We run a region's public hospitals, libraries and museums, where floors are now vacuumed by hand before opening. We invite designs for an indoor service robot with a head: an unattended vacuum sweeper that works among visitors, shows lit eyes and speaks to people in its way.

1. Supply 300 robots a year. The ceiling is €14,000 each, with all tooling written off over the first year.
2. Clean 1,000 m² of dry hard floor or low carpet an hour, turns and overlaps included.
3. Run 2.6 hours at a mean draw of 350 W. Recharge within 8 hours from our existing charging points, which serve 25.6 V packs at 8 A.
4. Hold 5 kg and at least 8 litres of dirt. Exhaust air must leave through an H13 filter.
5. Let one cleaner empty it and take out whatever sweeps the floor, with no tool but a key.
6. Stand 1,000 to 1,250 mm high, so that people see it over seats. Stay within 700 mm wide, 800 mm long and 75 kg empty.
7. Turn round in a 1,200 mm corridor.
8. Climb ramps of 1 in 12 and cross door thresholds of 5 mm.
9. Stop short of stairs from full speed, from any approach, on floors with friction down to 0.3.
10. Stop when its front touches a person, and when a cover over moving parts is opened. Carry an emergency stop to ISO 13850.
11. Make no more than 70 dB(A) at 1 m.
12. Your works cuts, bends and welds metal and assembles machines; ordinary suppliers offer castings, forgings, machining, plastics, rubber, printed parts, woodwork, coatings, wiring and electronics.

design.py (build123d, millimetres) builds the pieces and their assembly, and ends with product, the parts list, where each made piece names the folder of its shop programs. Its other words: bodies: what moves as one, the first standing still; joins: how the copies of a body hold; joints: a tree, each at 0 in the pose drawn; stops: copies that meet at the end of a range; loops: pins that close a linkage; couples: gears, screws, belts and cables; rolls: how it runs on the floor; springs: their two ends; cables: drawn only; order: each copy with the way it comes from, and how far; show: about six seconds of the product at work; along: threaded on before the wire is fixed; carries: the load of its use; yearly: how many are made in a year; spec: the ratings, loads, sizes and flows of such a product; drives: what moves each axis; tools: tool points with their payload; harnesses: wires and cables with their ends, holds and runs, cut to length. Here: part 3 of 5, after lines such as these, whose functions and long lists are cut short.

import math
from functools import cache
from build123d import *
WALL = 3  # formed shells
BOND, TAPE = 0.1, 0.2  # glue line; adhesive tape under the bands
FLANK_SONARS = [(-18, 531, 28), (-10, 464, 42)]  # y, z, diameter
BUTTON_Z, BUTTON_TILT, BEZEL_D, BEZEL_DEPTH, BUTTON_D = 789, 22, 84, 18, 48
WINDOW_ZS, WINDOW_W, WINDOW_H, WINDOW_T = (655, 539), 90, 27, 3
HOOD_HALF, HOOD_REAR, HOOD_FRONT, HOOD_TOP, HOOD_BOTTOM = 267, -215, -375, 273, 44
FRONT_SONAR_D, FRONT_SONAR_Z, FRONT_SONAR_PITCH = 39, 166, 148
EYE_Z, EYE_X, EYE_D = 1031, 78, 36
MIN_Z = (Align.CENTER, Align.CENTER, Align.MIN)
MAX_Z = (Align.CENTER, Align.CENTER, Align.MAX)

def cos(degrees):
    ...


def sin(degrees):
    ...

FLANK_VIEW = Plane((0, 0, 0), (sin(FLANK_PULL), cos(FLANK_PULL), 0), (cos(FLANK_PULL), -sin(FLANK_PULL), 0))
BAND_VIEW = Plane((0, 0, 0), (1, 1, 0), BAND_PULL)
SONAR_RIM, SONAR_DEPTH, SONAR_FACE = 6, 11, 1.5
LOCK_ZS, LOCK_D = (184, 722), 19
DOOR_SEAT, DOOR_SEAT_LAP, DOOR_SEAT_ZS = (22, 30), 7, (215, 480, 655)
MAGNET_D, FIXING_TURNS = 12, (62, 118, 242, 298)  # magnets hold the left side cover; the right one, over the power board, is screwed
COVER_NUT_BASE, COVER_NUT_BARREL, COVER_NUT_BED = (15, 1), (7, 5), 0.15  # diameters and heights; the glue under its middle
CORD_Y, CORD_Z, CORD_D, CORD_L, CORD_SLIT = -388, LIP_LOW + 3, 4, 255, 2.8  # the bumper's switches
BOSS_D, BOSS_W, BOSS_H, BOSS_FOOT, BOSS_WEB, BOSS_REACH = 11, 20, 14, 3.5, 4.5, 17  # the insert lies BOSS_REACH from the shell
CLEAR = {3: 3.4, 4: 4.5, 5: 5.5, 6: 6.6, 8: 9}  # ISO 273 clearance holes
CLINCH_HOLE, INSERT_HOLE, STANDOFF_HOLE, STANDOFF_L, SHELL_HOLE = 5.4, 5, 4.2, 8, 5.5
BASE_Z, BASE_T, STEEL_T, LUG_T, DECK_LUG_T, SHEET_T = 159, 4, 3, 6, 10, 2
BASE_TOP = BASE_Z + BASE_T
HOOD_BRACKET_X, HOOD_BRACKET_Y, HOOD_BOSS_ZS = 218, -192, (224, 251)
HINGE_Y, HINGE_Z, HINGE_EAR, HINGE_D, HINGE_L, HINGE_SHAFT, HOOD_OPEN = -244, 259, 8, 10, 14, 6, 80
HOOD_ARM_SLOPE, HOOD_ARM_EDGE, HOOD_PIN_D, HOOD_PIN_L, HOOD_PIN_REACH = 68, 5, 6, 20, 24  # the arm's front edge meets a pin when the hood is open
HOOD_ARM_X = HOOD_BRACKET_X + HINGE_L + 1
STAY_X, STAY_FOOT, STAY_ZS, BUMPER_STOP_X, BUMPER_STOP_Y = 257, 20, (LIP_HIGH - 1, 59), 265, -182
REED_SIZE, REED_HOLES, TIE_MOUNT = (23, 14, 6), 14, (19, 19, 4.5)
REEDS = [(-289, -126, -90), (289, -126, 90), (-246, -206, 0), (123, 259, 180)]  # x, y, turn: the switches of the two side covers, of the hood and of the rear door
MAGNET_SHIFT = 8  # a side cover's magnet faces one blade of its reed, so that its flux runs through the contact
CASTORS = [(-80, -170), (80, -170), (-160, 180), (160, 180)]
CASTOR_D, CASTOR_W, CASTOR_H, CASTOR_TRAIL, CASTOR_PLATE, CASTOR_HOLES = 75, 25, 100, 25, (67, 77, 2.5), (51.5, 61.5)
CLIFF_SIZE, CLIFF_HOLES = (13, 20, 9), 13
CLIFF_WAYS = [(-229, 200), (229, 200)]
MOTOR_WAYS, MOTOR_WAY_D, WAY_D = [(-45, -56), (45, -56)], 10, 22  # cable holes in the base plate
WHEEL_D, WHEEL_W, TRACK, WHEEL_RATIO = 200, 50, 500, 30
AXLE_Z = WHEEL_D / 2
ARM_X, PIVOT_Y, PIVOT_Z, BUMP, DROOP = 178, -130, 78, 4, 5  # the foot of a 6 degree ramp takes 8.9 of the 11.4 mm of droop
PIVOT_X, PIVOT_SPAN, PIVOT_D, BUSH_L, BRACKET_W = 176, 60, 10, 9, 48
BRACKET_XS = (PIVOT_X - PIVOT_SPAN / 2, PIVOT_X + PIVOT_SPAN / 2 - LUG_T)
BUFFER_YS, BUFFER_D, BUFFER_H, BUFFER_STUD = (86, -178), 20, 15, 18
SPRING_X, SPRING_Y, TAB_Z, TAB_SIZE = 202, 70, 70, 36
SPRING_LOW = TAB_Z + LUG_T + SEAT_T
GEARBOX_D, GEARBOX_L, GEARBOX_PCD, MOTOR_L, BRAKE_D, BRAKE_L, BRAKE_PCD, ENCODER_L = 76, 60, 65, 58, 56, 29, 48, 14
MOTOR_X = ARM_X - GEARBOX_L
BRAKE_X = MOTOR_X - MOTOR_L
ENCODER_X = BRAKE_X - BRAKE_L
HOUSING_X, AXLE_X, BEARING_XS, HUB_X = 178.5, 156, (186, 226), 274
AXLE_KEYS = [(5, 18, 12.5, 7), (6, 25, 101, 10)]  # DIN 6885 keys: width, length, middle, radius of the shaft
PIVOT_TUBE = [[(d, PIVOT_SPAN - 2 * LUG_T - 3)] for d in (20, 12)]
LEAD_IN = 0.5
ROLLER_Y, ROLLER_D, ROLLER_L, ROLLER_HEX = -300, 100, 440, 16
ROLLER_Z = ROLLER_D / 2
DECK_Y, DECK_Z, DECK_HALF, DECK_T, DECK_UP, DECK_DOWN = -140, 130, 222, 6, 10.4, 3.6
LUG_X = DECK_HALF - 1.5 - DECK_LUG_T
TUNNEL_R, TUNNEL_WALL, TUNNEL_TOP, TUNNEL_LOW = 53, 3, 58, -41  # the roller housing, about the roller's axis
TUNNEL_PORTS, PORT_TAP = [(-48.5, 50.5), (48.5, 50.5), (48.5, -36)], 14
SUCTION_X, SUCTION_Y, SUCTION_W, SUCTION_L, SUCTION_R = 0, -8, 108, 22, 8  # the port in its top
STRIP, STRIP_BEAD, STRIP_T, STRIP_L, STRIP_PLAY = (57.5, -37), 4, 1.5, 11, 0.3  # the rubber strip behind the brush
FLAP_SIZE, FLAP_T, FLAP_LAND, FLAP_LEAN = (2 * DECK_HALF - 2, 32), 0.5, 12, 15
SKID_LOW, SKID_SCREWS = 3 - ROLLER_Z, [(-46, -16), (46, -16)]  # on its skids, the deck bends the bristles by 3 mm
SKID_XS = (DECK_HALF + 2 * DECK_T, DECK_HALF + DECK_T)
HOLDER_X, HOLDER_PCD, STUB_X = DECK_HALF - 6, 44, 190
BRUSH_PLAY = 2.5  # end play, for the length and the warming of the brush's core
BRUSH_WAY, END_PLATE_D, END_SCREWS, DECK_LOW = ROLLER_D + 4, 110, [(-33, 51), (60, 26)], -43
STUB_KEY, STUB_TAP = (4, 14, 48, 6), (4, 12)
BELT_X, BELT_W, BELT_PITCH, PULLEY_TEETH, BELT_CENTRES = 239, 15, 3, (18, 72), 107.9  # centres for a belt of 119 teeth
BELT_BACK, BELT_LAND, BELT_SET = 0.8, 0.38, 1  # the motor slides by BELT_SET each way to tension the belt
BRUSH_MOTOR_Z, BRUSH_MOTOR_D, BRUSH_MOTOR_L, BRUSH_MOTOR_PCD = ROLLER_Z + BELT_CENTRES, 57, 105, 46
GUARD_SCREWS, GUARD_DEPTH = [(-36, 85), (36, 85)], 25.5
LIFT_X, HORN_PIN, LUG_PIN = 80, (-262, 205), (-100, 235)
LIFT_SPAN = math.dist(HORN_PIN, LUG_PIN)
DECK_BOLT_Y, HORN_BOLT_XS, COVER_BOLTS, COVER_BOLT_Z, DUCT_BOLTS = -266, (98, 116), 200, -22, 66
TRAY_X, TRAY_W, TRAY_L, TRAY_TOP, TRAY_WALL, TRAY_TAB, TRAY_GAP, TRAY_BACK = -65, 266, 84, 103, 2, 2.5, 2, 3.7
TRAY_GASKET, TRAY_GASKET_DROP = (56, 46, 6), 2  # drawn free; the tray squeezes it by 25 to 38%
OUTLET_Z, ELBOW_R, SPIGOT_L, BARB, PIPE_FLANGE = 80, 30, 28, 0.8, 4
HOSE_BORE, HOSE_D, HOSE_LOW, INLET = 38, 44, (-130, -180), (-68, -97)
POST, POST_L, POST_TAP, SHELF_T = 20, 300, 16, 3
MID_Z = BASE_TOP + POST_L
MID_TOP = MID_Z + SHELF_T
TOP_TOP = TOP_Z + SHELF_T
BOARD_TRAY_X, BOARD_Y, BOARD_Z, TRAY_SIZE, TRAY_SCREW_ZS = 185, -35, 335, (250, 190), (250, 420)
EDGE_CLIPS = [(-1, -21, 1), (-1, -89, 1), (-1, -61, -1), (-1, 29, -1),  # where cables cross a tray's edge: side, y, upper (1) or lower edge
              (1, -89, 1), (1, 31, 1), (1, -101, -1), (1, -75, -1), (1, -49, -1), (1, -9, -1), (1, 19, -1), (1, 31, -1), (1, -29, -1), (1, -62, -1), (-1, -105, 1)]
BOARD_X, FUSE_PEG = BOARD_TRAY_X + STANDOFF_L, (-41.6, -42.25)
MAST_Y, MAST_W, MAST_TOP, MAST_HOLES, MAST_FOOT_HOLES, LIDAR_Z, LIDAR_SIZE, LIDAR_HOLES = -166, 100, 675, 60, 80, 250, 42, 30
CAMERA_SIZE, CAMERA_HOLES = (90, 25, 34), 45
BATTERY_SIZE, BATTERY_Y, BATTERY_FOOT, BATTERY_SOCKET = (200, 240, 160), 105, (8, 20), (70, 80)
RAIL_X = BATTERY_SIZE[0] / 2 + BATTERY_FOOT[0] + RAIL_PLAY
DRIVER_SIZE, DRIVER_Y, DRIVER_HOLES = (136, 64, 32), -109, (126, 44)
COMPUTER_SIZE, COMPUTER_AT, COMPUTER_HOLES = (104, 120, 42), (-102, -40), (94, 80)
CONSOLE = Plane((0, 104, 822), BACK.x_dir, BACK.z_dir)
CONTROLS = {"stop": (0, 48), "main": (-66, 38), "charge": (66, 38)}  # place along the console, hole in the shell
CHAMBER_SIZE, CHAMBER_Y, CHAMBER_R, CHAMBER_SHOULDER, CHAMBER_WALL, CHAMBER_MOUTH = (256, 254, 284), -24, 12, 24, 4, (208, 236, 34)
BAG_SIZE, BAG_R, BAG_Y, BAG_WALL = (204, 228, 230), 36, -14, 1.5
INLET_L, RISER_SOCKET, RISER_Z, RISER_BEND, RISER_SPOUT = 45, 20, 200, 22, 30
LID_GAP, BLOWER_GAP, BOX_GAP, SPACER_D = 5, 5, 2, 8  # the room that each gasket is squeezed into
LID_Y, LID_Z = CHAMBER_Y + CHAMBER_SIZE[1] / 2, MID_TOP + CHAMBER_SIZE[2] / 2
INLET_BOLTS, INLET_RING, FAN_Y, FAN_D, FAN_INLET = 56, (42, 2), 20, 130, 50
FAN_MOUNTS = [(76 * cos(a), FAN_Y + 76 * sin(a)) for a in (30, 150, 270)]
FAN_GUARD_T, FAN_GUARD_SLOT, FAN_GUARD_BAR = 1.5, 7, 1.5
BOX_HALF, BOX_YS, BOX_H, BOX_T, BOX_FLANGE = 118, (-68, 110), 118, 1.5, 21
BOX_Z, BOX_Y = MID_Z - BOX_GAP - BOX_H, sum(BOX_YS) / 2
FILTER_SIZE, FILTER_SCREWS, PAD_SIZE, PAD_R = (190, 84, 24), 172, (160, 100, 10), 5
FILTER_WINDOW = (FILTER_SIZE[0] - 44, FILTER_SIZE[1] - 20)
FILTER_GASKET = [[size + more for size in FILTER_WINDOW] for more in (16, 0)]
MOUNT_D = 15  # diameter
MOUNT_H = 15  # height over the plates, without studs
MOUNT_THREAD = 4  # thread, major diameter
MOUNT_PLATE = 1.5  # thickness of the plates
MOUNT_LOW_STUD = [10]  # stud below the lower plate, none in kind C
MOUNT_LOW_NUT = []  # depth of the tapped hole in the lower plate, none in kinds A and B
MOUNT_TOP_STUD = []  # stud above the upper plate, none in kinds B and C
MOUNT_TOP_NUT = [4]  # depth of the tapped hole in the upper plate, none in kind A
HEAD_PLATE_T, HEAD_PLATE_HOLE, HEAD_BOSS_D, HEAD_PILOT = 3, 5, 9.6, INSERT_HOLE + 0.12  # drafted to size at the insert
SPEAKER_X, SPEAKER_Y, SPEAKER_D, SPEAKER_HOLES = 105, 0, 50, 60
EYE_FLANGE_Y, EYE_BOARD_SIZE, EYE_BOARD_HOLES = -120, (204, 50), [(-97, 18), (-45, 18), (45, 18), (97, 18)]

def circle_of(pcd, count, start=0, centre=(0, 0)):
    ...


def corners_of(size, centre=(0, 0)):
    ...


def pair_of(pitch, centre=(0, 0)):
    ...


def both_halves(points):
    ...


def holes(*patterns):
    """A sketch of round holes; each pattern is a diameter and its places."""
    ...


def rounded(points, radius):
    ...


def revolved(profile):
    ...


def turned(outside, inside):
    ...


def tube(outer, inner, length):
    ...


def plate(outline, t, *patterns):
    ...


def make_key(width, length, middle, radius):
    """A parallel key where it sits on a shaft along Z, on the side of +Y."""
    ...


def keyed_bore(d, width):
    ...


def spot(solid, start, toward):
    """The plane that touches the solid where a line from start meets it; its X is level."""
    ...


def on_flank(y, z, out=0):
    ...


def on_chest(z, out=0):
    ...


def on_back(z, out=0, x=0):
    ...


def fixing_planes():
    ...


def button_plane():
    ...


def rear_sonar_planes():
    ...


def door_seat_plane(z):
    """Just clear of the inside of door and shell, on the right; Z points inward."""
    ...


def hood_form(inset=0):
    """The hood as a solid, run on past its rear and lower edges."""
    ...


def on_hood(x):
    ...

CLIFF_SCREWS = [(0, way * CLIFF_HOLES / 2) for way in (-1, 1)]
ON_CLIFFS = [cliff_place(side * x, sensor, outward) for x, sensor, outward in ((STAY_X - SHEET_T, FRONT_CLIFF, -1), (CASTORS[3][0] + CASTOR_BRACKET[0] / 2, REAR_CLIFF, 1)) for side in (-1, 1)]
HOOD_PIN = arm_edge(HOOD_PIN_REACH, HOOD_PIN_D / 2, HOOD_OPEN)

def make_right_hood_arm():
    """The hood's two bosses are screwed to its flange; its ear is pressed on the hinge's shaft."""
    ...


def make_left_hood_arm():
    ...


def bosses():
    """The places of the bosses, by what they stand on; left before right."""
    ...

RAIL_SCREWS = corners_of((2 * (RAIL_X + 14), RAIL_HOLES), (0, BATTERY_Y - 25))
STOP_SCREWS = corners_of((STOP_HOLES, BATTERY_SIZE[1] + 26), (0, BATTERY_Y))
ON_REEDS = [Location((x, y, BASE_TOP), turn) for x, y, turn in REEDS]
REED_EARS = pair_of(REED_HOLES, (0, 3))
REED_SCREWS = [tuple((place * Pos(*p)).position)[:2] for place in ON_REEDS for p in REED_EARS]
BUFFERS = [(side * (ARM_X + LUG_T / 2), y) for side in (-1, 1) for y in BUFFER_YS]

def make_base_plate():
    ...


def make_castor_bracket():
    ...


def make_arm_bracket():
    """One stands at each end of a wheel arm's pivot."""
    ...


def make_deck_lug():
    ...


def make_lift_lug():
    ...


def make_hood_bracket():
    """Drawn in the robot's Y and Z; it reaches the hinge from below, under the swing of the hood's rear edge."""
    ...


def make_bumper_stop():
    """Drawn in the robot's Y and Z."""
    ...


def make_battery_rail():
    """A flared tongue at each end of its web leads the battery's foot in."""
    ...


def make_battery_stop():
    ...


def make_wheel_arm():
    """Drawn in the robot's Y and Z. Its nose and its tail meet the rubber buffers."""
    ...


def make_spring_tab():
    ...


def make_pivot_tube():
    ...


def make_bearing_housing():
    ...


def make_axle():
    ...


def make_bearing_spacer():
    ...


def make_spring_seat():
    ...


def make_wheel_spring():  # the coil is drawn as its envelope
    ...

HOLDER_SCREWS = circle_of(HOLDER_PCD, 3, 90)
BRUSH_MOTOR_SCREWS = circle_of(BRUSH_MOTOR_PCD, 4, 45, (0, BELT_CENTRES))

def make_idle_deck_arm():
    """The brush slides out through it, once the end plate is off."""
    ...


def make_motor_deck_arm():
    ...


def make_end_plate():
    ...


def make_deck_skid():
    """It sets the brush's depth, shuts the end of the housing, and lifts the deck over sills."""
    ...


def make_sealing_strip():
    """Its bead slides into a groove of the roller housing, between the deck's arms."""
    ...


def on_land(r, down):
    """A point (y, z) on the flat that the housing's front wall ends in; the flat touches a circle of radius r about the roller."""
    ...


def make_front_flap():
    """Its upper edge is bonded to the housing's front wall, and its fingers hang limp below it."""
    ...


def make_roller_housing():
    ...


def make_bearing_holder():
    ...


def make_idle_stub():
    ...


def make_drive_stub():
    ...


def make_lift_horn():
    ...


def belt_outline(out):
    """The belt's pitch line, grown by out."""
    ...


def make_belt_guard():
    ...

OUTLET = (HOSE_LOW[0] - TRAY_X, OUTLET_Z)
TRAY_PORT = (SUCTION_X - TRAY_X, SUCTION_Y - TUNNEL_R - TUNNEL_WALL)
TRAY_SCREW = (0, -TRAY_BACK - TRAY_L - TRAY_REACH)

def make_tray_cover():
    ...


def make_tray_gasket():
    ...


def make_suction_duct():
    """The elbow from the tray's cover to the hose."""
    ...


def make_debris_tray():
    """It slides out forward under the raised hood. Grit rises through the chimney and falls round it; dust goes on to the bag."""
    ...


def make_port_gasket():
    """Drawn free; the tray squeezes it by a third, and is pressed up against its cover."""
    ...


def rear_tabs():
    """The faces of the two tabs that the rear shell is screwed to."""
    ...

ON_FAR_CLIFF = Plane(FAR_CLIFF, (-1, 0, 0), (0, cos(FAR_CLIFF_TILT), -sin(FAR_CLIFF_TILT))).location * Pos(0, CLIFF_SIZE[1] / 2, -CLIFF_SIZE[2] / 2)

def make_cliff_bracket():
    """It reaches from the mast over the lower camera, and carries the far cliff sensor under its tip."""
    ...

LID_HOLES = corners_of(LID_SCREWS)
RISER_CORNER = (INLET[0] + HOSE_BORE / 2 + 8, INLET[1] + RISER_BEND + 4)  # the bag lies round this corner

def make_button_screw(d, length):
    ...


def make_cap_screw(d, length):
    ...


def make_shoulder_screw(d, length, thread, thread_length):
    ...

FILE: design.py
def make_thumb_screw(length):
    with BuildPart() as part:
        add(revolved([(0, -length), (2, -length), (2, 0), (4, 0), (4, 6), (8, 6), (8, 9.5), (0, 9.5)]))
        with PolarLocations(8.3, 12):
            Cylinder(0.8, 30, mode=Mode.SUBTRACT)
    return part.part


def make_knurled_nut():
    with BuildPart() as part:
        add(revolved([(2, 0), (4, 0), (4, 5.2), (8, 5.2), (8, 9.2), (2, 9.2)]))
        with PolarLocations(8.3, 12):
            Cylinder(0.8, 30, mode=Mode.SUBTRACT)
    return part.part


@cache
def make_nut(d, flats, high):
    with BuildPart() as part:
        with BuildSketch():
            RegularPolygon(flats / 2, 6, major_radius=False)
            Circle(d / 2, mode=Mode.SUBTRACT)
        extrude(amount=high)
    return part.part


@cache
def make_lock_nut(d):
    flats, body, high = {4: (7, 3.2, 5), 6: (10, 5.2, 7), 8: (13, 6.5, 9.2)}[d]
    nut = make_nut(d, flats, body)
    with BuildPart() as part:
        add(nut)
        add(revolved([(d / 2, body), (0.47 * flats, body), (0.47 * flats, high - 0.6), (0.4 * flats, high), (d / 2, high)]))
    return part.part


def make_clinch_nut():
    return revolved([(2, -0.9), (CLINCH_HOLE / 2, -0.9), (CLINCH_HOLE / 2, 0), (3.95, 0), (3.95, 2), (2, 2)])


def make_cover_nut():
    (base, t), (barrel, high) = COVER_NUT_BASE, COVER_NUT_BARREL
    return revolved([(2, 0), (base / 2, 0), (base / 2, t), (barrel / 2, t), (barrel / 2, high), (2, high)])


def make_insert():
    """Drawn without its knurl, which melts into the wall of the hole"""
    return revolved([(2, -8), (INSERT_HOLE / 2, -8), (INSERT_HOLE / 2, 0), (2, 0)])


def make_slot_nut():
    with BuildPart() as part:
        with BuildSketch(Plane.XZ):
            Polygon(*both_halves([(3.2, -5.2), (5.5, -2.9), (5.5, -1.8), (2.95, -1.8), (2.95, -0.8)]), align=None)
        extrude(amount=6, both=True)
        Hole(2.5)
    return part.part


def make_bearing_ring(bore, outside, width, outer):
    """One ring of a sealed ball bearing; the row of balls goes with the outer ring, and runs in the inner one's groove."""
    seat, way = (outside / 2, -1) if outer else (bore / 2, 1)
    land, top, half = 0.34 * bore + 0.16 * outside + 0.1 * outer, (3 * bore + outside) / 8 + 0.02 * outer, width / 4 - 0.04 * outer
    side = [(seat, LEAD_IN), (seat + way * LEAD_IN, 0), (land, 0), (land, width / 2 - half), (top, width / 2 - half)]
    return revolved(side + [(r, width - z) for r, z in side[::-1]])


def make_flanged_bush():
    bore = PIVOT_D / 2 + 0.02
    return revolved([(bore, -1), (9, -1), (9, 0), (6, 0), (6, BUSH_L - 1), (bore, BUSH_L - 1)])


def make_grommet(hole, t):
    r = hole / 2
    return revolved([(r - 2, -2), (r, -2), (r + 1.5, 0), (r, 0), (r, t), (r + 2, t), (r + 2, t + 2), (r - 2, t + 2)])


def make_edge_clip():
    """It grips a sheet's edge, and its saddle takes a cable tie."""
    with BuildPart() as part:
        with BuildSketch(Plane.XZ):
            Polygon(*both_halves([(SHEET_T / 2, 0), (SHEET_T / 2, -9), (3, -9), (3, 0), (9.5, 0), (9.5, -1.5), (11, -1.5), (11, 2)]), align=None)
        extrude(amount=4, both=True)
    return part.part


def make_tie_mount():
    w, length, high = TIE_MOUNT
    with BuildPart() as part:
        Box(w, length, 1.5, align=MIN_Z)
        Box(5, 9, high, align=MIN_Z)
        with Locations((0, 0, 1.5)):
            Box(6, 5, 1.8, align=MIN_Z, mode=Mode.SUBTRACT)
    return part.part


def make_disc(d, high):
    with BuildPart() as part:
        Cylinder(d / 2, high, align=MIN_Z)
    return part.part


def make_rubber_buffer():
    return revolved([(0, -BUFFER_H), (BUFFER_D / 2, -BUFFER_H), (BUFFER_D / 2, 0), (3, 0), (3, BUFFER_STUD), (0, BUFFER_STUD)])


def mount_helper(studs, nuts):
    low = (Align.CENTER, Align.CENTER, Align.MIN)
    with BuildPart() as plate:
        Cylinder(MOUNT_D / 2 - 0.3, MOUNT_PLATE, align=low)
        for length in studs:
            with Locations((0, 0, -length)):
                Cylinder(MOUNT_THREAD / 2, length + 0.1, align=low)
            chamfer(plate.faces().sort_by(Axis.Z)[0].edges(), 0.12 * MOUNT_THREAD)
        for depth in nuts:  # a closed bush, riveted in the plate and buried in the rubber
            Cylinder(0.78 * MOUNT_THREAD, depth + 1, align=low)
            Cylinder(MOUNT_THREAD / 2, depth, align=low, mode=Mode.SUBTRACT)
    return plate.part


def make_mount_lower_plate():
    return mount_helper(MOUNT_LOW_STUD, MOUNT_LOW_NUT)


def make_mount_rubber_body():
    with BuildPart() as rubber:
        with Locations((0, 0, MOUNT_H / 2)):
            Cylinder(MOUNT_D / 2, MOUNT_H - 2 * MOUNT_PLATE)
        for depth in MOUNT_LOW_NUT:
            Cylinder(0.78 * MOUNT_THREAD + 0.02, 2 * depth + 2.04, mode=Mode.SUBTRACT)
        for depth in MOUNT_TOP_NUT:
            with Locations((0, 0, MOUNT_H)):
                Cylinder(0.78 * MOUNT_THREAD + 0.02, 2 * depth + 2.04, mode=Mode.SUBTRACT)
    return rubber.part


def make_mount_upper_plate():
    with BuildPart() as plate:
        with Locations(Location((0, 0, MOUNT_H), (180, 0, 0))):
            add(mount_helper(MOUNT_TOP_STUD, MOUNT_TOP_NUT))
    return plate.part


# ---------------------------------------------------------------- bought drive units
def make_castor_plate():
    t = CASTOR_PLATE[2]
    with BuildPart() as part:
        with BuildSketch():
            RectangleRounded(*CASTOR_PLATE[:2], 6)
            add(holes((8.2, corners_of(CASTOR_HOLES))), mode=Mode.SUBTRACT)
        extrude(amount=-t)
        add(revolved([(0, -16.5), (7, -16.5), (7, -14.1), (5, -14.1), (5, -6.9), (23, -6.9), (18, -t), (0, -t)]))  # upper race and king pin
    return part.part


CASTOR_AXLE = Plane((0, CASTOR_TRAIL, CASTOR_D / 2 - CASTOR_H), (0, 1, 0), (1, 0, 0))


def make_castor_fork():
    y, z = CASTOR_TRAIL, CASTOR_AXLE.origin.Z
    with BuildPart() as part:
        with BuildSketch(Plane.YZ):
            add(rounded([(-25, -11.5), (-25, -21), (y - 6, z - 11), (y + 11, z - 11), (y + 11, z + 4), (25, -11.5)], 3))
        extrude(amount=18.5, both=True)
        with Locations((0, 0, -14)):
            Box(32, 120, 100, align=MAX_Z, mode=Mode.SUBTRACT)
        add(revolved([(0, -11.5), (25, -11.5), (23, -7), (0, -7)]))  # lower race
        Cylinder(5.05, 40, mode=Mode.SUBTRACT)
        with Locations(CASTOR_AXLE):
            Cylinder(4, 37)
    return part.part


def make_castor_wheel():
    r, w = CASTOR_D / 2, CASTOR_W / 2
    half = [(4.05, 15.8), (9, 15.8), (9, 5), (r - 12, 5), (r - 10, w), (r - 3, w), (r, w - 4)]
    return revolved([*[(a, -b) for a, b in half], *half[::-1]])


def make_drive_wheel():
    """Polyurethane on a dished aluminium centre; the lip round its hub keeps hair from the bearings. Z = 0 is its middle plane."""
    r, w, nose, end = WHEEL_D / 2, WHEEL_W / 2, BEARING_XS[1] + 12 - TRACK / 2, HUB_X - TRACK / 2
    with BuildPart() as part:
        add(revolved([(0, nose), (13, nose), (13, nose + 5), (27.5, nose + 5), (27.5, nose - 4), (30, nose - 4), (30, 4), (r - 17, 4), (r - 15, -w), (r, -w),
                      (r, w), (r - 15, w), (r - 17, 11), (24, 11), (20, end), (0, end)]))
        fillet(part.edges().filter_by(GeomType.CIRCLE).group_by(SortBy.RADIUS)[-1], 6)
        extrude(keyed_bore(20, 6), amount=w, both=True, mode=Mode.SUBTRACT)
        with PolarLocations(57, 6):
            Hole(16)
    return part.part


def make_gearbox_case():
    """Z runs from the output face toward the motor."""
    r = GEARBOX_D / 2
    with BuildPart() as part:
        add(revolved([(15.1, -3), (20.97, -3), (20.97, 0), (r, 0), (r, GEARBOX_L), (6, GEARBOX_L), (6, GEARBOX_L - 5), (30, GEARBOX_L - 5), (30, 26), (15.1, 26)]))
        with Locations(*circle_of(GEARBOX_PCD, 4, 45)):
            Cylinder(2.5, 12, align=MIN_Z, mode=Mode.SUBTRACT)
    return part.part


def make_gearbox_carrier():
    with BuildPart() as part:
        add(revolved([(0, -2.5), (15, -2.5), (15, 26.2), (29, 26.2), (29, GEARBOX_L - 5.2), (5, GEARBOX_L - 5.2), (5, 36), (0, 36)]))
        extrude(keyed_bore(14, 5), amount=24, both=True, mode=Mode.SUBTRACT)
    return part.part


def make_wheel_motor_stator():
    r = GEARBOX_D / 2
    with BuildPart() as part:
        add(revolved([(4.05, 0), (r, 0), (r, MOTOR_L - 3), (r - 3, MOTOR_L), (4.05, MOTOR_L), (4.05, MOTOR_L - 11), (21.5, MOTOR_L - 11), (21.5, 7), (4.05, 7)]))
        with Locations(*[(*p, MOTOR_L) for p in circle_of(BRAKE_PCD, 3, 90)]):
            Cylinder(1.5, 9, align=MAX_Z, mode=Mode.SUBTRACT)
    return part.part


def flat_bore():
    """A slip fit on an 8 mm motor shaft: the flat carries the torque, and retaining compound holds the hub in place."""
    with BuildSketch() as sketch:
        Circle(8.04 / 2)
        with Locations((0, 3.52)):
            Rectangle(8, 2, align=(Align.CENTER, Align.MIN), mode=Mode.SUBTRACT)
    return sketch.sketch


def make_wheel_motor_rotor():
    """Sun pinion, magnet drum, and a tail with a flat for the brake and the encoder."""
    end = MOTOR_L + BRAKE_L + 7
    with BuildPart() as part:
        add(revolved([(0, -22), (4, -22), (4, 7.2), (21, 7.2), (21, MOTOR_L - 11.2), (4, MOTOR_L - 11.2), (4, end), (0, end)]))
        with Locations((0, 4.5, MOTOR_L)):
            Box(8, 2, end, align=MIN_Z, mode=Mode.SUBTRACT)
    return part.part


def make_brake_body():
    screws = circle_of(BRAKE_PCD, 3, 90)
    with BuildPart() as part:
        add(revolved([(7.5, 5.2), (BRAKE_D / 2 - 0.5, 5.2), (BRAKE_D / 2 - 0.5, 8.2), (BRAKE_D / 2, 8.2), (BRAKE_D / 2, BRAKE_L), (7.5, BRAKE_L)]))
        with Locations(*screws):
            Cylinder(2.75, 6, align=MIN_Z)
            Hole(1.6)
    return part.part


def on_flat(profile):
    with BuildPart() as part:
        add(revolved(profile))
        extrude(flat_bore(), amount=30, both=True, mode=Mode.SUBTRACT)
    return part.part


def make_brake_disc():
    return on_flat([(0, 0.1), (20, 0.1), (20, 5.1), (7, 5.1), (7, 10), (0, 10)])


def make_encoder_case():
    with BuildPart() as part:
        add(revolved([(12, 0), (BRAKE_D / 2, 0), (BRAKE_D / 2, ENCODER_L), (0, ENCODER_L), (0, 8), (12, 8)]))
        with Locations(*circle_of(BRAKE_PCD, 3, 90)):
            Hole(1.6)
    return part.part


def make_encoder_ring():
    return on_flat([(0, 1), (10, 1), (10, 7), (0, 7)])


def make_roller_brush():
    """A core with hexagon sockets and six rows of bristles, which meet in a V under the suction port."""
    half, core = ROLLER_L / 2, 31
    with BuildSketch() as rows:
        Circle(core)
        with PolarLocations(0, 6):
            Polygon((0, -1), (ROLLER_D, -5), (ROLLER_D, 5), (0, 1), align=None)
        Circle(ROLLER_D / 2, mode=Mode.INTERSECT)
    section = rows.face().moved(Pos(0, 0, SUCTION_X))
    with BuildPart() as part:
        for end in (-half, half):
            run = end - SUCTION_X
            add(Solid.extrude_linear_with_rotation(section, (0, 0, SUCTION_X), (0, 0, run), run / 3))
        for way in (-1, 1):
            with BuildSketch(Plane.XY.offset(way * (STUB_X + 22))):
                Circle(core - 2.5)
            extrude(amount=way * 10, mode=Mode.SUBTRACT)
            with BuildSketch(Plane.XY.offset(way * (STUB_X - 0.2))):
                RegularPolygon(ROLLER_HEX / 2 + 0.1, 6, major_radius=False)
            extrude(amount=way * 25, mode=Mode.SUBTRACT)
    return part.part


def make_brush_motor_stator():
    """Z runs from the mounting face along the shaft."""
    r, back = BRUSH_MOTOR_D / 2, -BRUSH_MOTOR_L
    with BuildPart() as part:
        add(revolved([(0, back), (r - 2, back), (r, back + 2), (r, 0), (12.5, 0), (12.5, 2), (4.05, 2), (4.05, -12), (15.5, -12), (15.5, -72), (0, -72)]))
        with Locations(*circle_of(BRUSH_MOTOR_PCD, 4, 45)):
            Cylinder(2, 9, align=MAX_Z, mode=Mode.SUBTRACT)
    return part.part


def make_brush_motor_rotor():
    with BuildPart() as part:
        add(revolved([(0, -71.8), (15, -71.8), (15, -12.2), (4, -12.2), (4, 27), (0, 27)]))
        with Locations((0, 4.5, 7.5)):
            Box(8, 2, 27, align=MIN_Z, mode=Mode.SUBTRACT)
    return part.part

def pulley_teeth(teeth):
    r = teeth * BELT_PITCH / math.tau - BELT_LAND
    with BuildPart() as part:
        with BuildSketch():
            Circle(r)
            with PolarLocations(r - 0.3, teeth):
                Circle(0.95, mode=Mode.SUBTRACT)
        extrude(amount=BELT_W / 2 + 0.5, both=True)
    return part.part


def make_motor_pulley():
    with BuildPart() as part:
        add(pulley_teeth(PULLEY_TEETH[0]))
        with Locations((0, 0, -BELT_W / 2 - 1.25), (0, 0, BELT_W / 2 + 1.25)):
            Cylinder(11, 1.5)
        extrude(flat_bore(), amount=20, both=True, mode=Mode.SUBTRACT)
    return part.part


def make_roller_pulley():
    with BuildPart() as part:
        add(pulley_teeth(PULLEY_TEETH[1]))
        Cylinder(8.5, BELT_X - HOLDER_X - 10.5, align=MAX_Z)
        extrude(keyed_bore(12.02, 4), amount=20, both=True, mode=Mode.SUBTRACT)
        with PolarLocations(21, 6):
            Hole(7)
    return part.part


def make_timing_belt():
    with BuildPart() as part:  # its teeth are left off
        with BuildSketch():
            add(belt_outline(BELT_BACK))
            add(belt_outline(-BELT_LAND), mode=Mode.SUBTRACT)
        extrude(amount=BELT_W / 2, both=True)
    return part.part


def make_actuator_case():
    """Z runs from the rear eye toward the rod; the pins lie along X."""
    with BuildPart() as part:
        add(revolved([(0, 26), (10, 26), (10, 125), (6.1, 125), (6.1, 34), (0, 34)]))
        with Locations((0, 10, 26)):
            Box(20, 40, 8, align=MIN_Z)
        with Locations((0, 20.5, 34)):
            Cylinder(9.5, 52, align=MIN_Z)
        with BuildSketch(Plane.YZ):
            SlotCenterPoint((0, 10), (0, 20), 16)
            Circle(3.03, mode=Mode.SUBTRACT)
        extrude(amount=5.8, both=True)
    return part.part


def make_actuator_rod():
    with BuildPart() as part:
        add(revolved([(0, 64), (6, 64), (6, LIFT_SPAN - 14), (0, LIFT_SPAN - 14)]))
        with BuildSketch(Plane.YZ):  # the slot lets the deck ride up
            SlotCenterPoint((0, LIFT_SPAN - 5), (0, LIFT_SPAN), 14)
            SlotCenterPoint((0, LIFT_SPAN - 4), (0, LIFT_SPAN), 6.06, mode=Mode.SUBTRACT)
        extrude(amount=5.8, both=True)
    return part.part


def make_blower_case():
    """Z = 0 is the foot of the inlet's collar; the air leaves through slots round the rim."""
    r, collar = FAN_D / 2, MOUNT_H + SHELF_T - BLOWER_GAP - FAN_GUARD_T
    with BuildPart() as part:
        with BuildSketch():
            with PolarLocations(70, 3, 30):
                SlotOverall(28, 16)
            add(holes((CLEAR[4], [(x, y - FAN_Y) for x, y in FAN_MOUNTS])), mode=Mode.SUBTRACT)
        extrude(amount=-3)
        add(revolved([(0, -92), (34, -92), (36, -40), (r, -36), (r, 0), (36, 0), (36, collar), (FAN_INLET / 2, collar), (20, -3), (r - 3, -3), (r - 3, -32), (4.05, -32), (4.05, -44), (14.5, -44), (14.5, -80), (0, -80)]))
        with Locations((0, 0, -20)):
            with PolarLocations(r, 12, 15):
                Box(12, 20, 14, mode=Mode.SUBTRACT)
    return part.part


def make_blower_impeller():
    with BuildPart() as part:
        add(revolved([(0, -79.8), (14, -79.8), (14, -44.2), (4, -44.2), (4, -24), (54, -24), (54, -22), (8, -22), (4, -14), (0, -14)]))
        with BuildSketch(Plane.XY.offset(-22)):
            with PolarLocations(35, 9):
                Rectangle(36, 1.2, rotation=40)
        extrude(amount=17)
    return part.part


# ---------------------------------------------------------------- other bought units
def make_dust_bag():  # its porous fleece is drawn as a closed wall, and the motor filter's foam as a solid
    w, length, h = BAG_SIZE
    forms = []
    for inset in (0, BAG_WALL):
        with BuildPart() as form:
            with BuildSketch(Plane((0, BAG_Y, CHAMBER_SIZE[2] / 2), (1, 0, 0), (0, -1, 0))):
                RectangleRounded(w - 2 * inset, h - 2 * inset, BAG_R - inset)
            extrude(amount=length / 2 - inset, both=True)
            with Locations((RISER_CORNER[0] + inset, RISER_CORNER[1] + inset)):
                Box(w, length, 2 * h, align=(Align.MAX, Align.MAX, Align.MIN), mode=Mode.SUBTRACT)
        forms.append(form.part)
    with BuildPart() as part:
        add(forms[0])
        add(forms[1], mode=Mode.SUBTRACT)
        with Locations(Plane((INLET[0], RISER_CORNER[1], RISER_Z), (1, 0, 0), (0, 1, 0))):
            Cylinder(HOSE_BORE / 2 + 7, 6)
            Cylinder(HOSE_BORE / 2 - 0.4, 8, mode=Mode.SUBTRACT)  # the collar stretches over the spout
    return part.part


def make_exhaust_filter():
    """Two feet set the squeeze of its gasket. The pleated paper is drawn as a solid web"""
    frame = plate(RectangleRounded(*FILTER_SIZE[:2], 6), FILTER_SIZE[2], (CLEAR[4], pair_of(FILTER_SCREWS)))
    with BuildPart() as part:
        add(frame)
        with Locations((0, 0, FILTER_SIZE[2])):
            with GridLocations(10, 0, 15, 1):
                Box(6, FILTER_WINDOW[1], 40, mode=Mode.SUBTRACT)
        Box(FILTER_GASKET[0][0] + 1, FILTER_SIZE[1], BOX_GAP, align=MIN_Z, mode=Mode.SUBTRACT)
    return part.part


def make_battery():
    w, length, h = BATTERY_SIZE
    with BuildPart() as part:
        Box(w, length, h, align=MIN_Z)
        fillet(part.edges().group_by(Axis.Z)[-1], 6)
        Box(w + 2 * BATTERY_FOOT[0], length, BATTERY_FOOT[1], align=MIN_Z)
        with Locations((0, length / 2, 95)):  # handle
            Box(110, 44, 12)
            with Locations((0, 7, 0)):
                Box(90, 14, 12, mode=Mode.SUBTRACT)
        with Locations((*BATTERY_SOCKET, h)):  # XT90 socket, just inside the service door
            Box(16, 28, 8)
    return part.part


def flanged_case(size, screws, sockets):
    """An electronics case on a foot plate; each socket is a block (place, size)."""
    foot = plate(RectangleRounded(*size[:2], 3), 3, (CLEAR[4], corners_of(screws)))
    with BuildPart() as part:
        Box(screws[0] - 12, size[1], size[2], align=MIN_Z)
        fillet(part.edges().filter_by(Axis.Y).group_by(Axis.Z)[-1], 3)
        add(foot)
        for place, block in sockets:
            with Locations(place):
                Box(*block)
    return part.part


DRIVER_SOCKETS = {"supply": (40, -18), "torque off": (14, -18), "bus": (-40, -18), "Left motor": (-44, 16), "Right motor": (44, 16), "Left signals": (-18, 16), "Right signals": (18, 16)}
COMPUTER_TOP_SOCKETS = {"supply": (15, 45), "bus": (-25, 45), "head": (15, 20), "button": (25, -40)}
COMPUTER_FRONT_SOCKETS = {"lower camera": -12, "upper camera": 10, "lidar": 31}


def make_wheel_driver():
    return flanged_case(DRIVER_SIZE, DRIVER_HOLES, [((*p, DRIVER_SIZE[2]), (18, 12, 6)) for p in DRIVER_SOCKETS.values()])


def make_computer():
    top = [((*p, COMPUTER_SIZE[2]), (18, 10, 6)) for p in COMPUTER_TOP_SOCKETS.values()]
    return flanged_case(COMPUTER_SIZE, COMPUTER_HOLES, top + [((x, -COMPUTER_SIZE[1] / 2, 22), (17, 2, 15)) for x in COMPUTER_FRONT_SOCKETS.values()])


def make_lidar():
    """Z = 0 is its back, and Y is up."""
    with BuildPart() as part:
        Box(LIDAR_SIZE, LIDAR_SIZE, LIDAR_SIZE, align=MIN_Z)
        fillet(part.edges().filter_by(Axis.Y), 4)
        with Locations(Plane((0, LIDAR_SIZE / 2, LIDAR_SIZE / 2), z_dir=(0, 1, 0))):
            Cone(20, 18, 36, align=MIN_Z)
        with Locations(*pair_of(LIDAR_HOLES)):
            Cylinder(1.5, 16, mode=Mode.SUBTRACT)
    return part.part


def make_depth_camera():
    with BuildPart() as part:
        with BuildSketch():
            RectangleRounded(*CAMERA_SIZE[:2], 6)
        extrude(amount=CAMERA_SIZE[2])
        with Locations(*[(x, 0, CAMERA_SIZE[2]) for x in (-28, -17, 28)]):
            Cylinder(4, 2)
        with Locations(*pair_of(CAMERA_HOLES)):
            Cylinder(1.5, 16, mode=Mode.SUBTRACT)
    return part.part


def make_cliff_sensor():
    """It lies on its side, and looks along -Y."""
    w, length, t = CLIFF_SIZE
    case = plate(RectangleRounded(w, length, 1), t, (3.2, CLIFF_SCREWS))
    with BuildPart() as part:
        add(case)
        with Locations(*[Plane((x, -length / 2, t / 2), z_dir=(0, 1, 0)) for x in (-3, 3)]):
            Cylinder(2.5, 1)
    return part.part


def make_cover_switch():
    """Its reed lies along the side of -Y."""
    w, length, h = REED_SIZE
    ears = plate(RectangleRounded(w, length, 1), h / 2, (3.2, REED_EARS))
    with BuildPart() as part:
        add(ears)
        with Locations((0, -0.5)):
            Box(w, length / 2 - 0.5, h, align=(Align.CENTER, Align.MAX, Align.MIN))
    return part.part


def make_hinge_barrel():
    """Knurled outside, as is the end of its shaft; the knurls are left off"""
    return turned([(HINGE_D + 0.04, LUG_T), (HINGE_D + 3, HINGE_L - LUG_T)], [(HINGE_SHAFT + 0.02, HINGE_L)])


def make_hinge_shaft():
    return turned([(HINGE_SHAFT, HINGE_L), (HINGE_SHAFT + 2, HOOD_ARM_X - HOOD_BRACKET_X - HINGE_L), (HINGE_SHAFT + 0.04, STEEL_T + 1)], [])


def make_sonar(d, depth=SONAR_DEPTH):
    barrel = (d - SONAR_RIM) / 2 - 0.1
    return revolved([(0, -depth), (barrel, -depth), (barrel, 0), (d / 2, 0), (d / 2, SONAR_FACE / 2), (d / 2 - 1, SONAR_FACE), (0, SONAR_FACE)])


def make_cord_switch():
    """It closes under a push from any side."""
    with BuildPart() as part:
        Cylinder(CORD_D / 2, CORD_L, rotation=(0, 90, 0))
    return part.part


def make_speaker():
    ears = plate(SlotOverall(SPEAKER_HOLES + 10, 14), 3, (CLEAR[4], pair_of(SPEAKER_HOLES)))
    with BuildPart() as part:
        add(ears)
        add(revolved([(0, 0), (SPEAKER_D / 2, 0), (SPEAKER_D / 2, 4), (16, 12), (16, 22), (0, 22)]))
        Cone(21, 8, 8, align=MIN_Z, mode=Mode.SUBTRACT)
    return part.part


def panel_control(front, depth):
    """A 22 mm control: its outline in front of the panel, and a barrel behind it."""
    return revolved([(0, -depth), (10, -depth), (10, -13), (11, -13), (11, 0), *front])


def make_chest_button():
    r = BUTTON_D / 2
    return panel_control([(r, 0), (r, 2.5), (r - 2, 4), (r - 9, 5.5), (0, 6)], 24)


def make_stop_switch():
    return panel_control([(14.75, 0), (14.75, 11), (9.1, 11), (9.1, 3), (0, 3)], 36)


def make_stop_button():
    return revolved([(0, 8), (9, 8), (9, 20), (20, 20), (20, 30), (17, 36), (10, 39), (0, 39)])


def make_main_switch():
    """Off, run and push. The key comes out at off and at run, and must be held at push."""
    with BuildPart() as part:
        add(panel_control([(14.75, 0), (14.75, 14), (9, 14), (9, 22), (0, 22)], 36))
        with Locations((0, 0, 22)):
            Box(2, 8, 16, align=MAX_Z, mode=Mode.SUBTRACT)
    return part.part


def make_charge_socket():
    return panel_control([(14.75, 0), (14.75, 14), (9.8, 14), (9.8, 2), (7.9, 2), (7.9, 13), (0, 13)], 24)


def make_lock_barrel():
    return revolved([(6.05, -12), (LOCK_D / 2, -12), (LOCK_D / 2, 0), (11.5, 0), (10.5, 3), (7.6, 3), (7.6, 1), (6.05, 1)])


def make_lock_cam():
    with BuildPart() as part:
        add(revolved([(0, -14), (6, -14), (6, 1.1), (7.5, 1.1), (7.5, 3), (0, 3)]))
        with BuildSketch(Plane.YZ):
            Polygon((9, -12.1), (-18, -12.1), (-26, -3.9), (-40, -3.9), (-40, -5.9), (-27, -5.9), (-19, -14.1), (9, -14.1), align=None)
        extrude(amount=8, both=True)
        with Locations((0, 0, 3)):
            Box(2, 8, 10, mode=Mode.SUBTRACT)
    return part.part


# ---------------------------------------------------------------- places
UP, DOWN, AHEAD, BEHIND, RIGHT, LEFT = (0, 0, 1), (0, 0, -1), (0, -1, 0), (0, 1, 0), (1, 0, 0), (-1, 0, 0)
HERE = Location()


def at(origin, toward=UP, x_dir=None):
    return Plane(origin, x_dir or ((0, toward[0], 0) if toward[0] else RIGHT), toward).location


def over(points, z):
    return [at((x, y, z)) for x, y in points]


def under(points, z):
    return [at((x, y, z), DOWN) for x, y in points]


def facing(toward, points, y):
    return [at((x, y, z), toward) for x, z in points]


def each_side(x, y, z, way=1):
    """Left and right places whose Z points outward (way 1) or inward, and whose Y points up."""
    return [at((side * x, y, z), (side * way, 0, 0)) for side in (-1, 1)]


def side_plates(x, t, y=0, z=0):
    return [at((-x - t, y, z), RIGHT), at((x, y, z), RIGHT)]


def on_axle(x, way=1):
    return each_side(x, 0, AXLE_Z, way)


def on_roller(x):
    return each_side(x, ROLLER_Y, ROLLER_Z)


def pattern(places, points, z=0):
    return [place * Pos(x, y, z) for place in places for x, y in points]


def raised(places, z):
    return [place * Pos(0, 0, z) for place in places]


def turned_over(places, z):
    return [place * Pos(0, 0, z) * Rot(180, 0, 0) for place in places]


def mirrored(planes):
    """Places on the left flank and then on the right one."""
    return [Plane((s * p.origin.X, p.origin.Y, p.origin.Z), (p.x_dir.X, s * p.x_dir.Y, 0), (s * p.z_dir.X, p.z_dir.Y, p.z_dir.Z)).location for s in (-1, 1) for p in planes]


def flank_sonars(k):
    return raised(mirrored([on_flank(*FLANK_SONARS[k][:2])]), 0.4)


ON_FLANKS, ON_BANDS = mirrored([FLANK_VIEW]), mirrored([BAND_VIEW])
LEFT_FIXINGS, RIGHT_FIXINGS = zip(*(mirrored([plane]) for plane in fixing_planes()))
ON_CASTORS = over(CASTORS, CASTOR_H)
ON_BOARDS = each_side(BOARD_X, BOARD_Y, BOARD_Z)
ON_TRAYS = each_side(BOARD_TRAY_X, BOARD_Y, BOARD_Z)
ON_EDGE_CLIPS = [at((side * (BOARD_TRAY_X + SHEET_T / 2), y, BOARD_Z + way * TRAY_SIZE[1] / 2), (0, 0, way)) for side, y, way in EDGE_CLIPS]
ON_EYE_BOARD = at((0, EYE_FLANGE_Y + HEAD_PLATE_T - STANDOFF_L, EYE_Z), AHEAD)
ON_BRUSH_MOTOR = at((DECK_HALF, ROLLER_Y, BRUSH_MOTOR_Z), RIGHT)
ON_MOTOR_ARM = at((DECK_HALF + DECK_T, ROLLER_Y, ROLLER_Z), RIGHT)
ON_DUCT = Pos(TRAY_X, ROLLER_Y + TUNNEL_R + TUNNEL_WALL, ROLLER_Z + TUNNEL_TOP)
ON_FLAP = Pos(0, ROLLER_Y, ROLLER_Z) * at((0, *on_land(TUNNEL_R + TUNNEL_WALL, FLAP_SIZE[1] / 2)), (0, -cos(FLAP_LEAN), -sin(FLAP_LEAN)))
ON_HOLDERS = [on_roller(HOLDER_X + DECK_T)[0], on_roller(HOLDER_X)[1]]
LIFT_WAY = (Vector(0, *HORN_PIN) - Vector(0, *LUG_PIN)).normalized()
ON_LIFT = Plane((LIFT_X + 6, *LUG_PIN), LEFT, LIFT_WAY).location * Rot(0, 0, 180)
ON_BLOWER = Pos(0, FAN_Y, MID_Z - MOUNT_H)
ON_FILTER = at((0, BOX_YS[1], BOX_Z + BOX_H / 2), BEHIND)
ON_LID = at((0, LID_Y, LID_Z), BEHIND)
IN_CHAMBER = turned_over(pattern([ON_LID], LID_HOLES), -CHAMBER_WALL) + over(FAN_MOUNTS, MID_TOP + CHAMBER_WALL)
ON_INLET = over(pair_of(INLET_BOLTS, INLET), MID_TOP + CHAMBER_WALL + PIPE_FLANGE)
BOX_CORNERS = [Location((side * BOX_HALF, BOX_YS[k], BOX_Z), turn) for side, k, turn in ((-1, 0, 0), (1, 0, 90), (1, 1, 180), (-1, 1, 270))]
ON_CONSOLE = {name: CONSOLE.location * Pos(x, 0) for name, (x, _) in CONTROLS.items()}
ON_COMPUTER, ON_DRIVER = Pos(*COMPUTER_AT, TOP_TOP), Pos(0, DRIVER_Y, BASE_TOP)
ON_BUTTON = button_plane().offset(-BEZEL_DEPTH).location
ON_LOCKS = [on_back(z).offset(0.1).location * Rot(0, 0, turn) for z, turn in zip(LOCK_ZS, (0, 180))]
ON_DOOR_SEATS = mirrored([door_seat_plane(z) for z in DOOR_SEAT_ZS])
ON_FRONT_SONARS = [on_hood(k * FRONT_SONAR_PITCH).offset(0.15).location for k in (-1, 0, 1)]
ON_REAR_SONARS = [plane.offset(0.15).location for plane in rear_sonar_planes()]
ON_REAR_TABS = [plane.location for plane in rear_tabs()]
ON_HINGES = each_side(HOOD_BRACKET_X, HINGE_Y, HINGE_Z)
REED_Z = BASE_TOP + REED_SIZE[2]
ON_SWITCH_MAGNETS = turned_over([*mirrored([on_flank(REEDS[1][1] + MAGNET_SHIFT, REED_Z, BOND)]), spot(hood_form(WALL), (0, HOOD_REAR - 7, REED_Z), LEFT).location,
                                  on_back(REED_Z, -WALL, REEDS[3][0] - MAGNET_SHIFT).location], -BOND)
ON_TIE_MOUNTS = raised([*turned_over([spot(hood_form(WALL), (5 - HOOD_BRACKET_X, -290, HINGE_Z), UP).location], 0),
                        at((BOARD_TRAY_X, -10, 295), LEFT, UP), at((BOX_HALF, 92, BOX_Z + 16), RIGHT, UP)], BOND)
SPRINGS = pair_of(2 * SPRING_X, (0, SPRING_Y))
HORN_BOLTS = [(x, DECK_BOLT_Y) for x in HORN_BOLT_XS]
COVER_SCREWS = pair_of(COVER_BOLTS, (TRAY_X, ON_DUCT.position.Z + COVER_BOLT_Z))
DUCT_SCREWS = pair_of(DUCT_BOLTS, (HOSE_LOW[0], ON_DUCT.position.Z + OUTLET_Z))
ON_TRAY_SCREW = ON_DUCT * Pos(*TRAY_SCREW, TRAY_TOP)


def fitted(piece, places):
    return [place * piece for place in places]


if __name__ == "__main__":
    all_bosses = [place for places in bosses().values() for place in places]
    boss_seats = turned_over(pattern(all_bosses, [(BOSS_REACH, 0)]), 0)
    walls = {"flank base": BASE_T, "rear base": BASE_T, "chest shoulder": SHEET_T, "hood": STEEL_T}
    seat_walls = [walls.get(seat, SHELF_T) for seat, places in bosses().items() for _ in places]
    shell_screws = [place * Pos(0, 0, t) for place, t in zip(boss_seats, seat_walls)]
    windows = [on_chest(z).offset(0.15).location for z in WINDOW_ZS]
    wheel_bearings = [place * Pos(0, 0, x) for place in on_axle(0) for x in BEARING_XS]
    tube_end = PIVOT_TUBE[0][0][1] / 2
    assembly = Compound(children=[
        Pos(0, 0, BASE_Z) * make_base_plate(),  # Base plate-1
        *fitted(make_castor_bracket(), ON_CASTORS),  # Castor bracket
        *fitted(make_arm_bracket(), [place for x in BRACKET_XS for place in side_plates(x, LUG_T, PIVOT_Y, PIVOT_Z)]),  # Arm bracket
        *fitted(make_deck_lug(), side_plates(LUG_X, DECK_LUG_T, DECK_Y, DECK_Z)),  # Deck lug
        at((LIFT_X - LUG_T, *LUG_PIN), RIGHT) * make_lift_lug(),  # Lift lug-1
        *fitted(make_hood_bracket(), side_plates(HOOD_BRACKET_X, LUG_T)),  # Hood bracket
        *fitted(make_bumper_stop(), side_plates(BUMPER_STOP_X, LUG_T)),  # Bumper stop
        *fitted(make_hinge_barrel(), ON_HINGES),  # Hood hinge barrel
        *fitted(make_hinge_shaft(), ON_HINGES),  # Hood hinge shaft
        *fitted(turned([(HOOD_PIN_D, HOOD_PIN_L)], []), each_side(HOOD_BRACKET_X, *HOOD_PIN)),  # Hood stop pin
        HERE * make_left_hood_arm(),  # Left hood arm-1
        HERE * make_right_hood_arm(),  # Right hood arm-1
        *fitted(make_cover_switch(), ON_REEDS),  # Cover switch
        *fitted(make_button_screw(3, 6), over(REED_SCREWS, BASE_TOP + REED_SIZE[2] / 2)),  # Cover switch screw
        *fitted(make_disc(MAGNET_D, 3), ON_SWITCH_MAGNETS),  # Switch magnet
        *fitted(make_tie_mount(), ON_TIE_MOUNTS),  # Tie mount
        *fitted(make_castor_plate(), ON_CASTORS),  # Castor plate
        *fitted(make_castor_fork(), ON_CASTORS),  # Castor fork
        *fitted(make_castor_wheel(), [place * CASTOR_AXLE.location for place in ON_CASTORS]),  # Castor wheel
        *fitted(make_button_screw(8, 16), turned_over(pattern(ON_CASTORS, corners_of(CASTOR_HOLES)), -CASTOR_PLATE[2])),  # Castor screw
        *fitted(make_lock_nut(8), pattern(ON_CASTORS, corners_of(CASTOR_HOLES), STEEL_T)),  # Castor nut
        *fitted(make_rubber_buffer(), over(BUFFERS, BASE_Z)),  # Rubber buffer
        *fitted(make_lock_nut(6), over(BUFFERS, BASE_TOP)),  # Buffer nut
        *fitted(make_grommet(WAY_D, BASE_T), over(CLIFF_WAYS, BASE_Z)),  # Grommet
        *fitted(make_grommet(MOTOR_WAY_D, BASE_T), over(MOTOR_WAYS, BASE_Z)),  # Motor grommet
        *fitted(make_cliff_sensor(), ON_CLIFFS),  # Cliff sensor
        ON_FAR_CLIFF * make_cliff_sensor(),  # Far cliff sensor-1
        HERE * make_cliff_bracket(),  # Cliff bracket-1
        *fitted(make_button_screw(3, 12), pattern([*ON_CLIFFS, ON_FAR_CLIFF], CLIFF_SCREWS, CLIFF_SIZE[2])),  # Cliff sensor screw

        *fitted(make_wheel_arm(), side_plates(ARM_X, LUG_T)),  # Wheel arm
        *fitted(make_spring_tab(), over(SPRINGS, TAB_Z)),  # Spring tab
        *fitted(make_pivot_tube(), each_side(PIVOT_X - tube_end, PIVOT_Y, PIVOT_Z)),  # Pivot tube
        *fitted(make_flanged_bush(), [p for way in (1, -1) for p in each_side(PIVOT_X - way * tube_end, PIVOT_Y, PIVOT_Z, way)]),  # Arm bush
        *fitted(make_shoulder_screw(PIVOT_D, PIVOT_SPAN, 8, 13), each_side(PIVOT_X + PIVOT_SPAN / 2, PIVOT_Y, PIVOT_Z)),  # Arm pivot screw
        *fitted(tube(16, 8.4, 1.6), each_side(PIVOT_X - PIVOT_SPAN / 2, PIVOT_Y, PIVOT_Z, -1)),  # Arm pivot washer
        *fitted(make_lock_nut(8), each_side(PIVOT_X - PIVOT_SPAN / 2 - 1.6, PIVOT_Y, PIVOT_Z, -1)),  # Arm pivot nut
        *fitted(make_spring_seat(), over(SPRINGS, TAB_Z + LUG_T - 3) + under(SPRINGS, BASE_Z + 3)),  # Spring seat
        *fitted(make_wheel_spring(), over(SPRINGS, SPRING_LOW)),  # Wheel spring
        *fitted(make_bearing_housing(), on_axle(HOUSING_X)),  # Bearing housing
        *fitted(make_bearing_ring(20, 42, 12, True), wheel_bearings),  # Wheel bearing outer ring
        *fitted(make_bearing_ring(20, 42, 12, False), wheel_bearings),  # Wheel bearing inner ring
        *fitted(make_bearing_spacer(), on_axle(BEARING_XS[0] + 12)),  # Bearing spacer
        *fitted(make_axle(), on_axle(AXLE_X)),  # Axle
        *fitted(make_key(*AXLE_KEYS[0]), on_axle(AXLE_X)),  # Gearbox key
        *fitted(make_key(*AXLE_KEYS[1]), on_axle(AXLE_X)),  # Wheel key
        *fitted(make_drive_wheel(), on_axle(TRACK / 2)),  # Drive wheel
        *fitted(tube(30, 8.4, 3), on_axle(HUB_X)),  # Wheel washer
        *fitted(make_button_screw(8, 16), on_axle(HUB_X + 3)),  # Wheel screw, thread lock
        *fitted(make_cap_screw(5, 20), pattern(on_axle(ARM_X + 2 * LUG_T), circle_of(GEARBOX_PCD, 4, 45))),  # Gearbox screw, thread lock
        *fitted(make_gearbox_case(), on_axle(ARM_X, -1)),  # Wheel gearbox case
        *fitted(make_gearbox_carrier(), on_axle(ARM_X, -1)),  # Wheel gearbox carrier
        *fitted(make_wheel_motor_stator(), on_axle(MOTOR_X, -1)),  # Wheel motor stator
        *fitted(make_wheel_motor_rotor(), on_axle(MOTOR_X, -1)),  # Wheel motor rotor
        *fitted(make_brake_body(), on_axle(BRAKE_X, -1)),  # Brake body
        *fitted(make_brake_disc(), on_axle(BRAKE_X, -1)),  # Brake disc
        *fitted(make_encoder_case(), on_axle(ENCODER_X, -1)),  # Encoder case
        *fitted(make_encoder_ring(), on_axle(ENCODER_X, -1)),  # Encoder ring
        *fitted(make_cap_screw(3, 50), pattern(on_axle(ENCODER_X, -1), circle_of(BRAKE_PCD, 3, 90), ENCODER_L)),  # Brake screw, thread lock

        Pos(0, ROLLER_Y, ROLLER_Z) * make_roller_housing(),  # Roller housing-1
        side_plates(DECK_HALF, DECK_T, ROLLER_Y, ROLLER_Z)[0] * make_idle_deck_arm(),  # Idle deck arm-1
        side_plates(DECK_HALF, DECK_T, ROLLER_Y, ROLLER_Z)[1] * make_motor_deck_arm(),  # Motor deck arm-1
        *fitted(make_button_screw(5, 16), [p for y, z in TUNNEL_PORTS for p in each_side(DECK_HALF + DECK_T, ROLLER_Y + y, ROLLER_Z + z)]),  # Deck arm screw, thread lock
        *fitted(make_flanged_bush(), each_side(DECK_HALF, DECK_Y, DECK_Z)),  # Deck bush
        *fitted(make_shoulder_screw(PIVOT_D, 10, 8, 13), each_side(LUG_X + DECK_LUG_T + 10, DECK_Y, DECK_Z)),  # Deck pivot screw, thread lock
        side_plates(DECK_HALF + DECK_T, DECK_T, ROLLER_Y, ROLLER_Z)[0] * make_end_plate(),  # End plate-1
        *fitted(make_thumb_screw(12), [at((-DECK_HALF - 2 * DECK_T, ROLLER_Y + y, ROLLER_Z + z), LEFT) for y, z in END_SCREWS]),  # End plate thumb screw
        *fitted(make_deck_skid(), [side_plates(x, DECK_T, ROLLER_Y, ROLLER_Z)[k] for k, x in enumerate(SKID_XS)]),  # Deck skid
        *fitted(make_button_screw(4, 12), [each_side(x + DECK_T, ROLLER_Y + y, ROLLER_Z + z)[k] for k, x in enumerate(SKID_XS) for y, z in SKID_SCREWS]),  # Skid screw, thread lock
        Pos(0, ROLLER_Y, ROLLER_Z) * Pos(0, *STRIP) * make_sealing_strip(),  # Sealing strip-1
        ON_FLAP * make_front_flap(),  # Front flap-1
        *fitted(make_bearing_holder(), ON_HOLDERS),  # Bearing holder
        *fitted(make_button_screw(4, 12), pattern(ON_HOLDERS, HOLDER_SCREWS, 6 + DECK_T)),  # Holder screw, thread lock
        *fitted(make_bearing_ring(12, 28, 8, True), raised(ON_HOLDERS, 2.5)),  # Roller bearing outer ring
        *fitted(make_bearing_ring(12, 28, 8, False), raised(ON_HOLDERS, 2.5)),  # Roller bearing inner ring
        on_roller(STUB_X + BRUSH_PLAY)[0] * make_idle_stub(),  # Idle stub-1
        on_roller(STUB_X)[1] * make_drive_stub(),  # Drive stub-1
        on_roller(STUB_X)[1] * make_key(*STUB_KEY),  # Pulley key-1
        on_roller(0)[1] * make_roller_brush(),  # Roller brush-1
        on_roller(BELT_X)[1] * make_roller_pulley(),  # Roller pulley-1
        on_roller(BELT_X + 8)[1] * tube(16, 4.3, 1.5),  # Pulley washer-1
        on_roller(BELT_X + 9.5)[1] * make_button_screw(4, 12),  # Pulley screw, thread lock-1
        ON_BRUSH_MOTOR * make_brush_motor_stator(),  # Brush motor stator-1
        ON_BRUSH_MOTOR * make_brush_motor_rotor(),  # Brush motor rotor-1

        *fitted(make_button_screw(4, 12), pattern([ON_MOTOR_ARM], BRUSH_MOTOR_SCREWS)),  # Brush motor screw, thread lock
        ON_BRUSH_MOTOR * Pos(0, 0, BELT_X - DECK_HALF) * make_motor_pulley(),  # Motor pulley-1
        on_roller(BELT_X)[1] * make_timing_belt(),  # Timing belt-1
        ON_MOTOR_ARM * make_belt_guard(),  # Belt guard-1
        *fitted(make_button_screw(4, 12), pattern([ON_MOTOR_ARM], GUARD_SCREWS, 5)),  # Guard screw
        at((LIFT_X - LUG_T, DECK_BOLT_Y, ROLLER_Z + TUNNEL_TOP), UP, AHEAD) * make_lift_horn(),  # Lift horn-1
        ON_DUCT * make_tray_cover(),  # Tray cover-1
        *fitted(make_clinch_nut(), [*facing(AHEAD, DUCT_SCREWS, ON_DUCT.position.Y), *raised([ON_TRAY_SCREW], SHEET_T)]),  # Tray cover nut
        ON_DUCT * at((OUTLET[0], 0, OUTLET_Z - TRAY_GASKET_DROP), AHEAD) * make_tray_gasket(),  # Tray gasket-1
        ON_DUCT * make_suction_duct(),  # Suction duct-1
        *fitted(make_button_screw(4, 8), facing(BEHIND, DUCT_SCREWS, ON_DUCT.position.Y + SHEET_T + PIPE_FLANGE)),  # Duct screw
        *fitted(make_thumb_screw(8), turned_over([ON_TRAY_SCREW], -TRAY_TAB)),  # Tray thumb screw
        ON_DUCT * make_debris_tray(),  # Debris tray-1
        ON_DUCT * Pos(*TRAY_PORT) * make_port_gasket(),  # Port gasket-1
        *fitted(make_button_screw(4, 16), under(HORN_BOLTS, ROLLER_Z + TUNNEL_TOP - TUNNEL_WALL)),  # Horn screw
        *fitted(make_button_screw(4, 12), facing(BEHIND, COVER_SCREWS, ON_DUCT.position.Y + SHEET_T)),  # Tray cover screw
        *fitted(make_lock_nut(4), over(HORN_BOLTS, ROLLER_Z + TUNNEL_TOP + LUG_T) + facing(AHEAD, COVER_SCREWS, ROLLER_Y + TUNNEL_R)),  # Deck nut
        ON_LIFT * make_actuator_case(),  # Lift actuator case-1
        ON_LIFT * make_actuator_rod(),  # Lift actuator rod-1
        *fitted(make_shoulder_screw(6, 12, 5, 9.5), [at((LIFT_X + 12, *pin), RIGHT) for pin in (LUG_PIN, HORN_PIN)]),  # Actuator pin, thread lock

        *fitted(make_battery_rail(), [at((s * RAIL_X, BATTERY_Y - 25, BASE_TOP), UP, (s, 0, 0)) for s in (-1, 1)]),  # Battery rail
        *fitted(make_battery_stop(), [at((0, BATTERY_Y + s * BATTERY_SIZE[1] / 2, BASE_TOP), UP, (s, 0, 0)) for s in (-1, 1)]),  # Battery stop
        *fitted(make_button_screw(4, 8), over(RAIL_SCREWS + STOP_SCREWS[::2], BASE_TOP + SHEET_T)),  # Rail screw
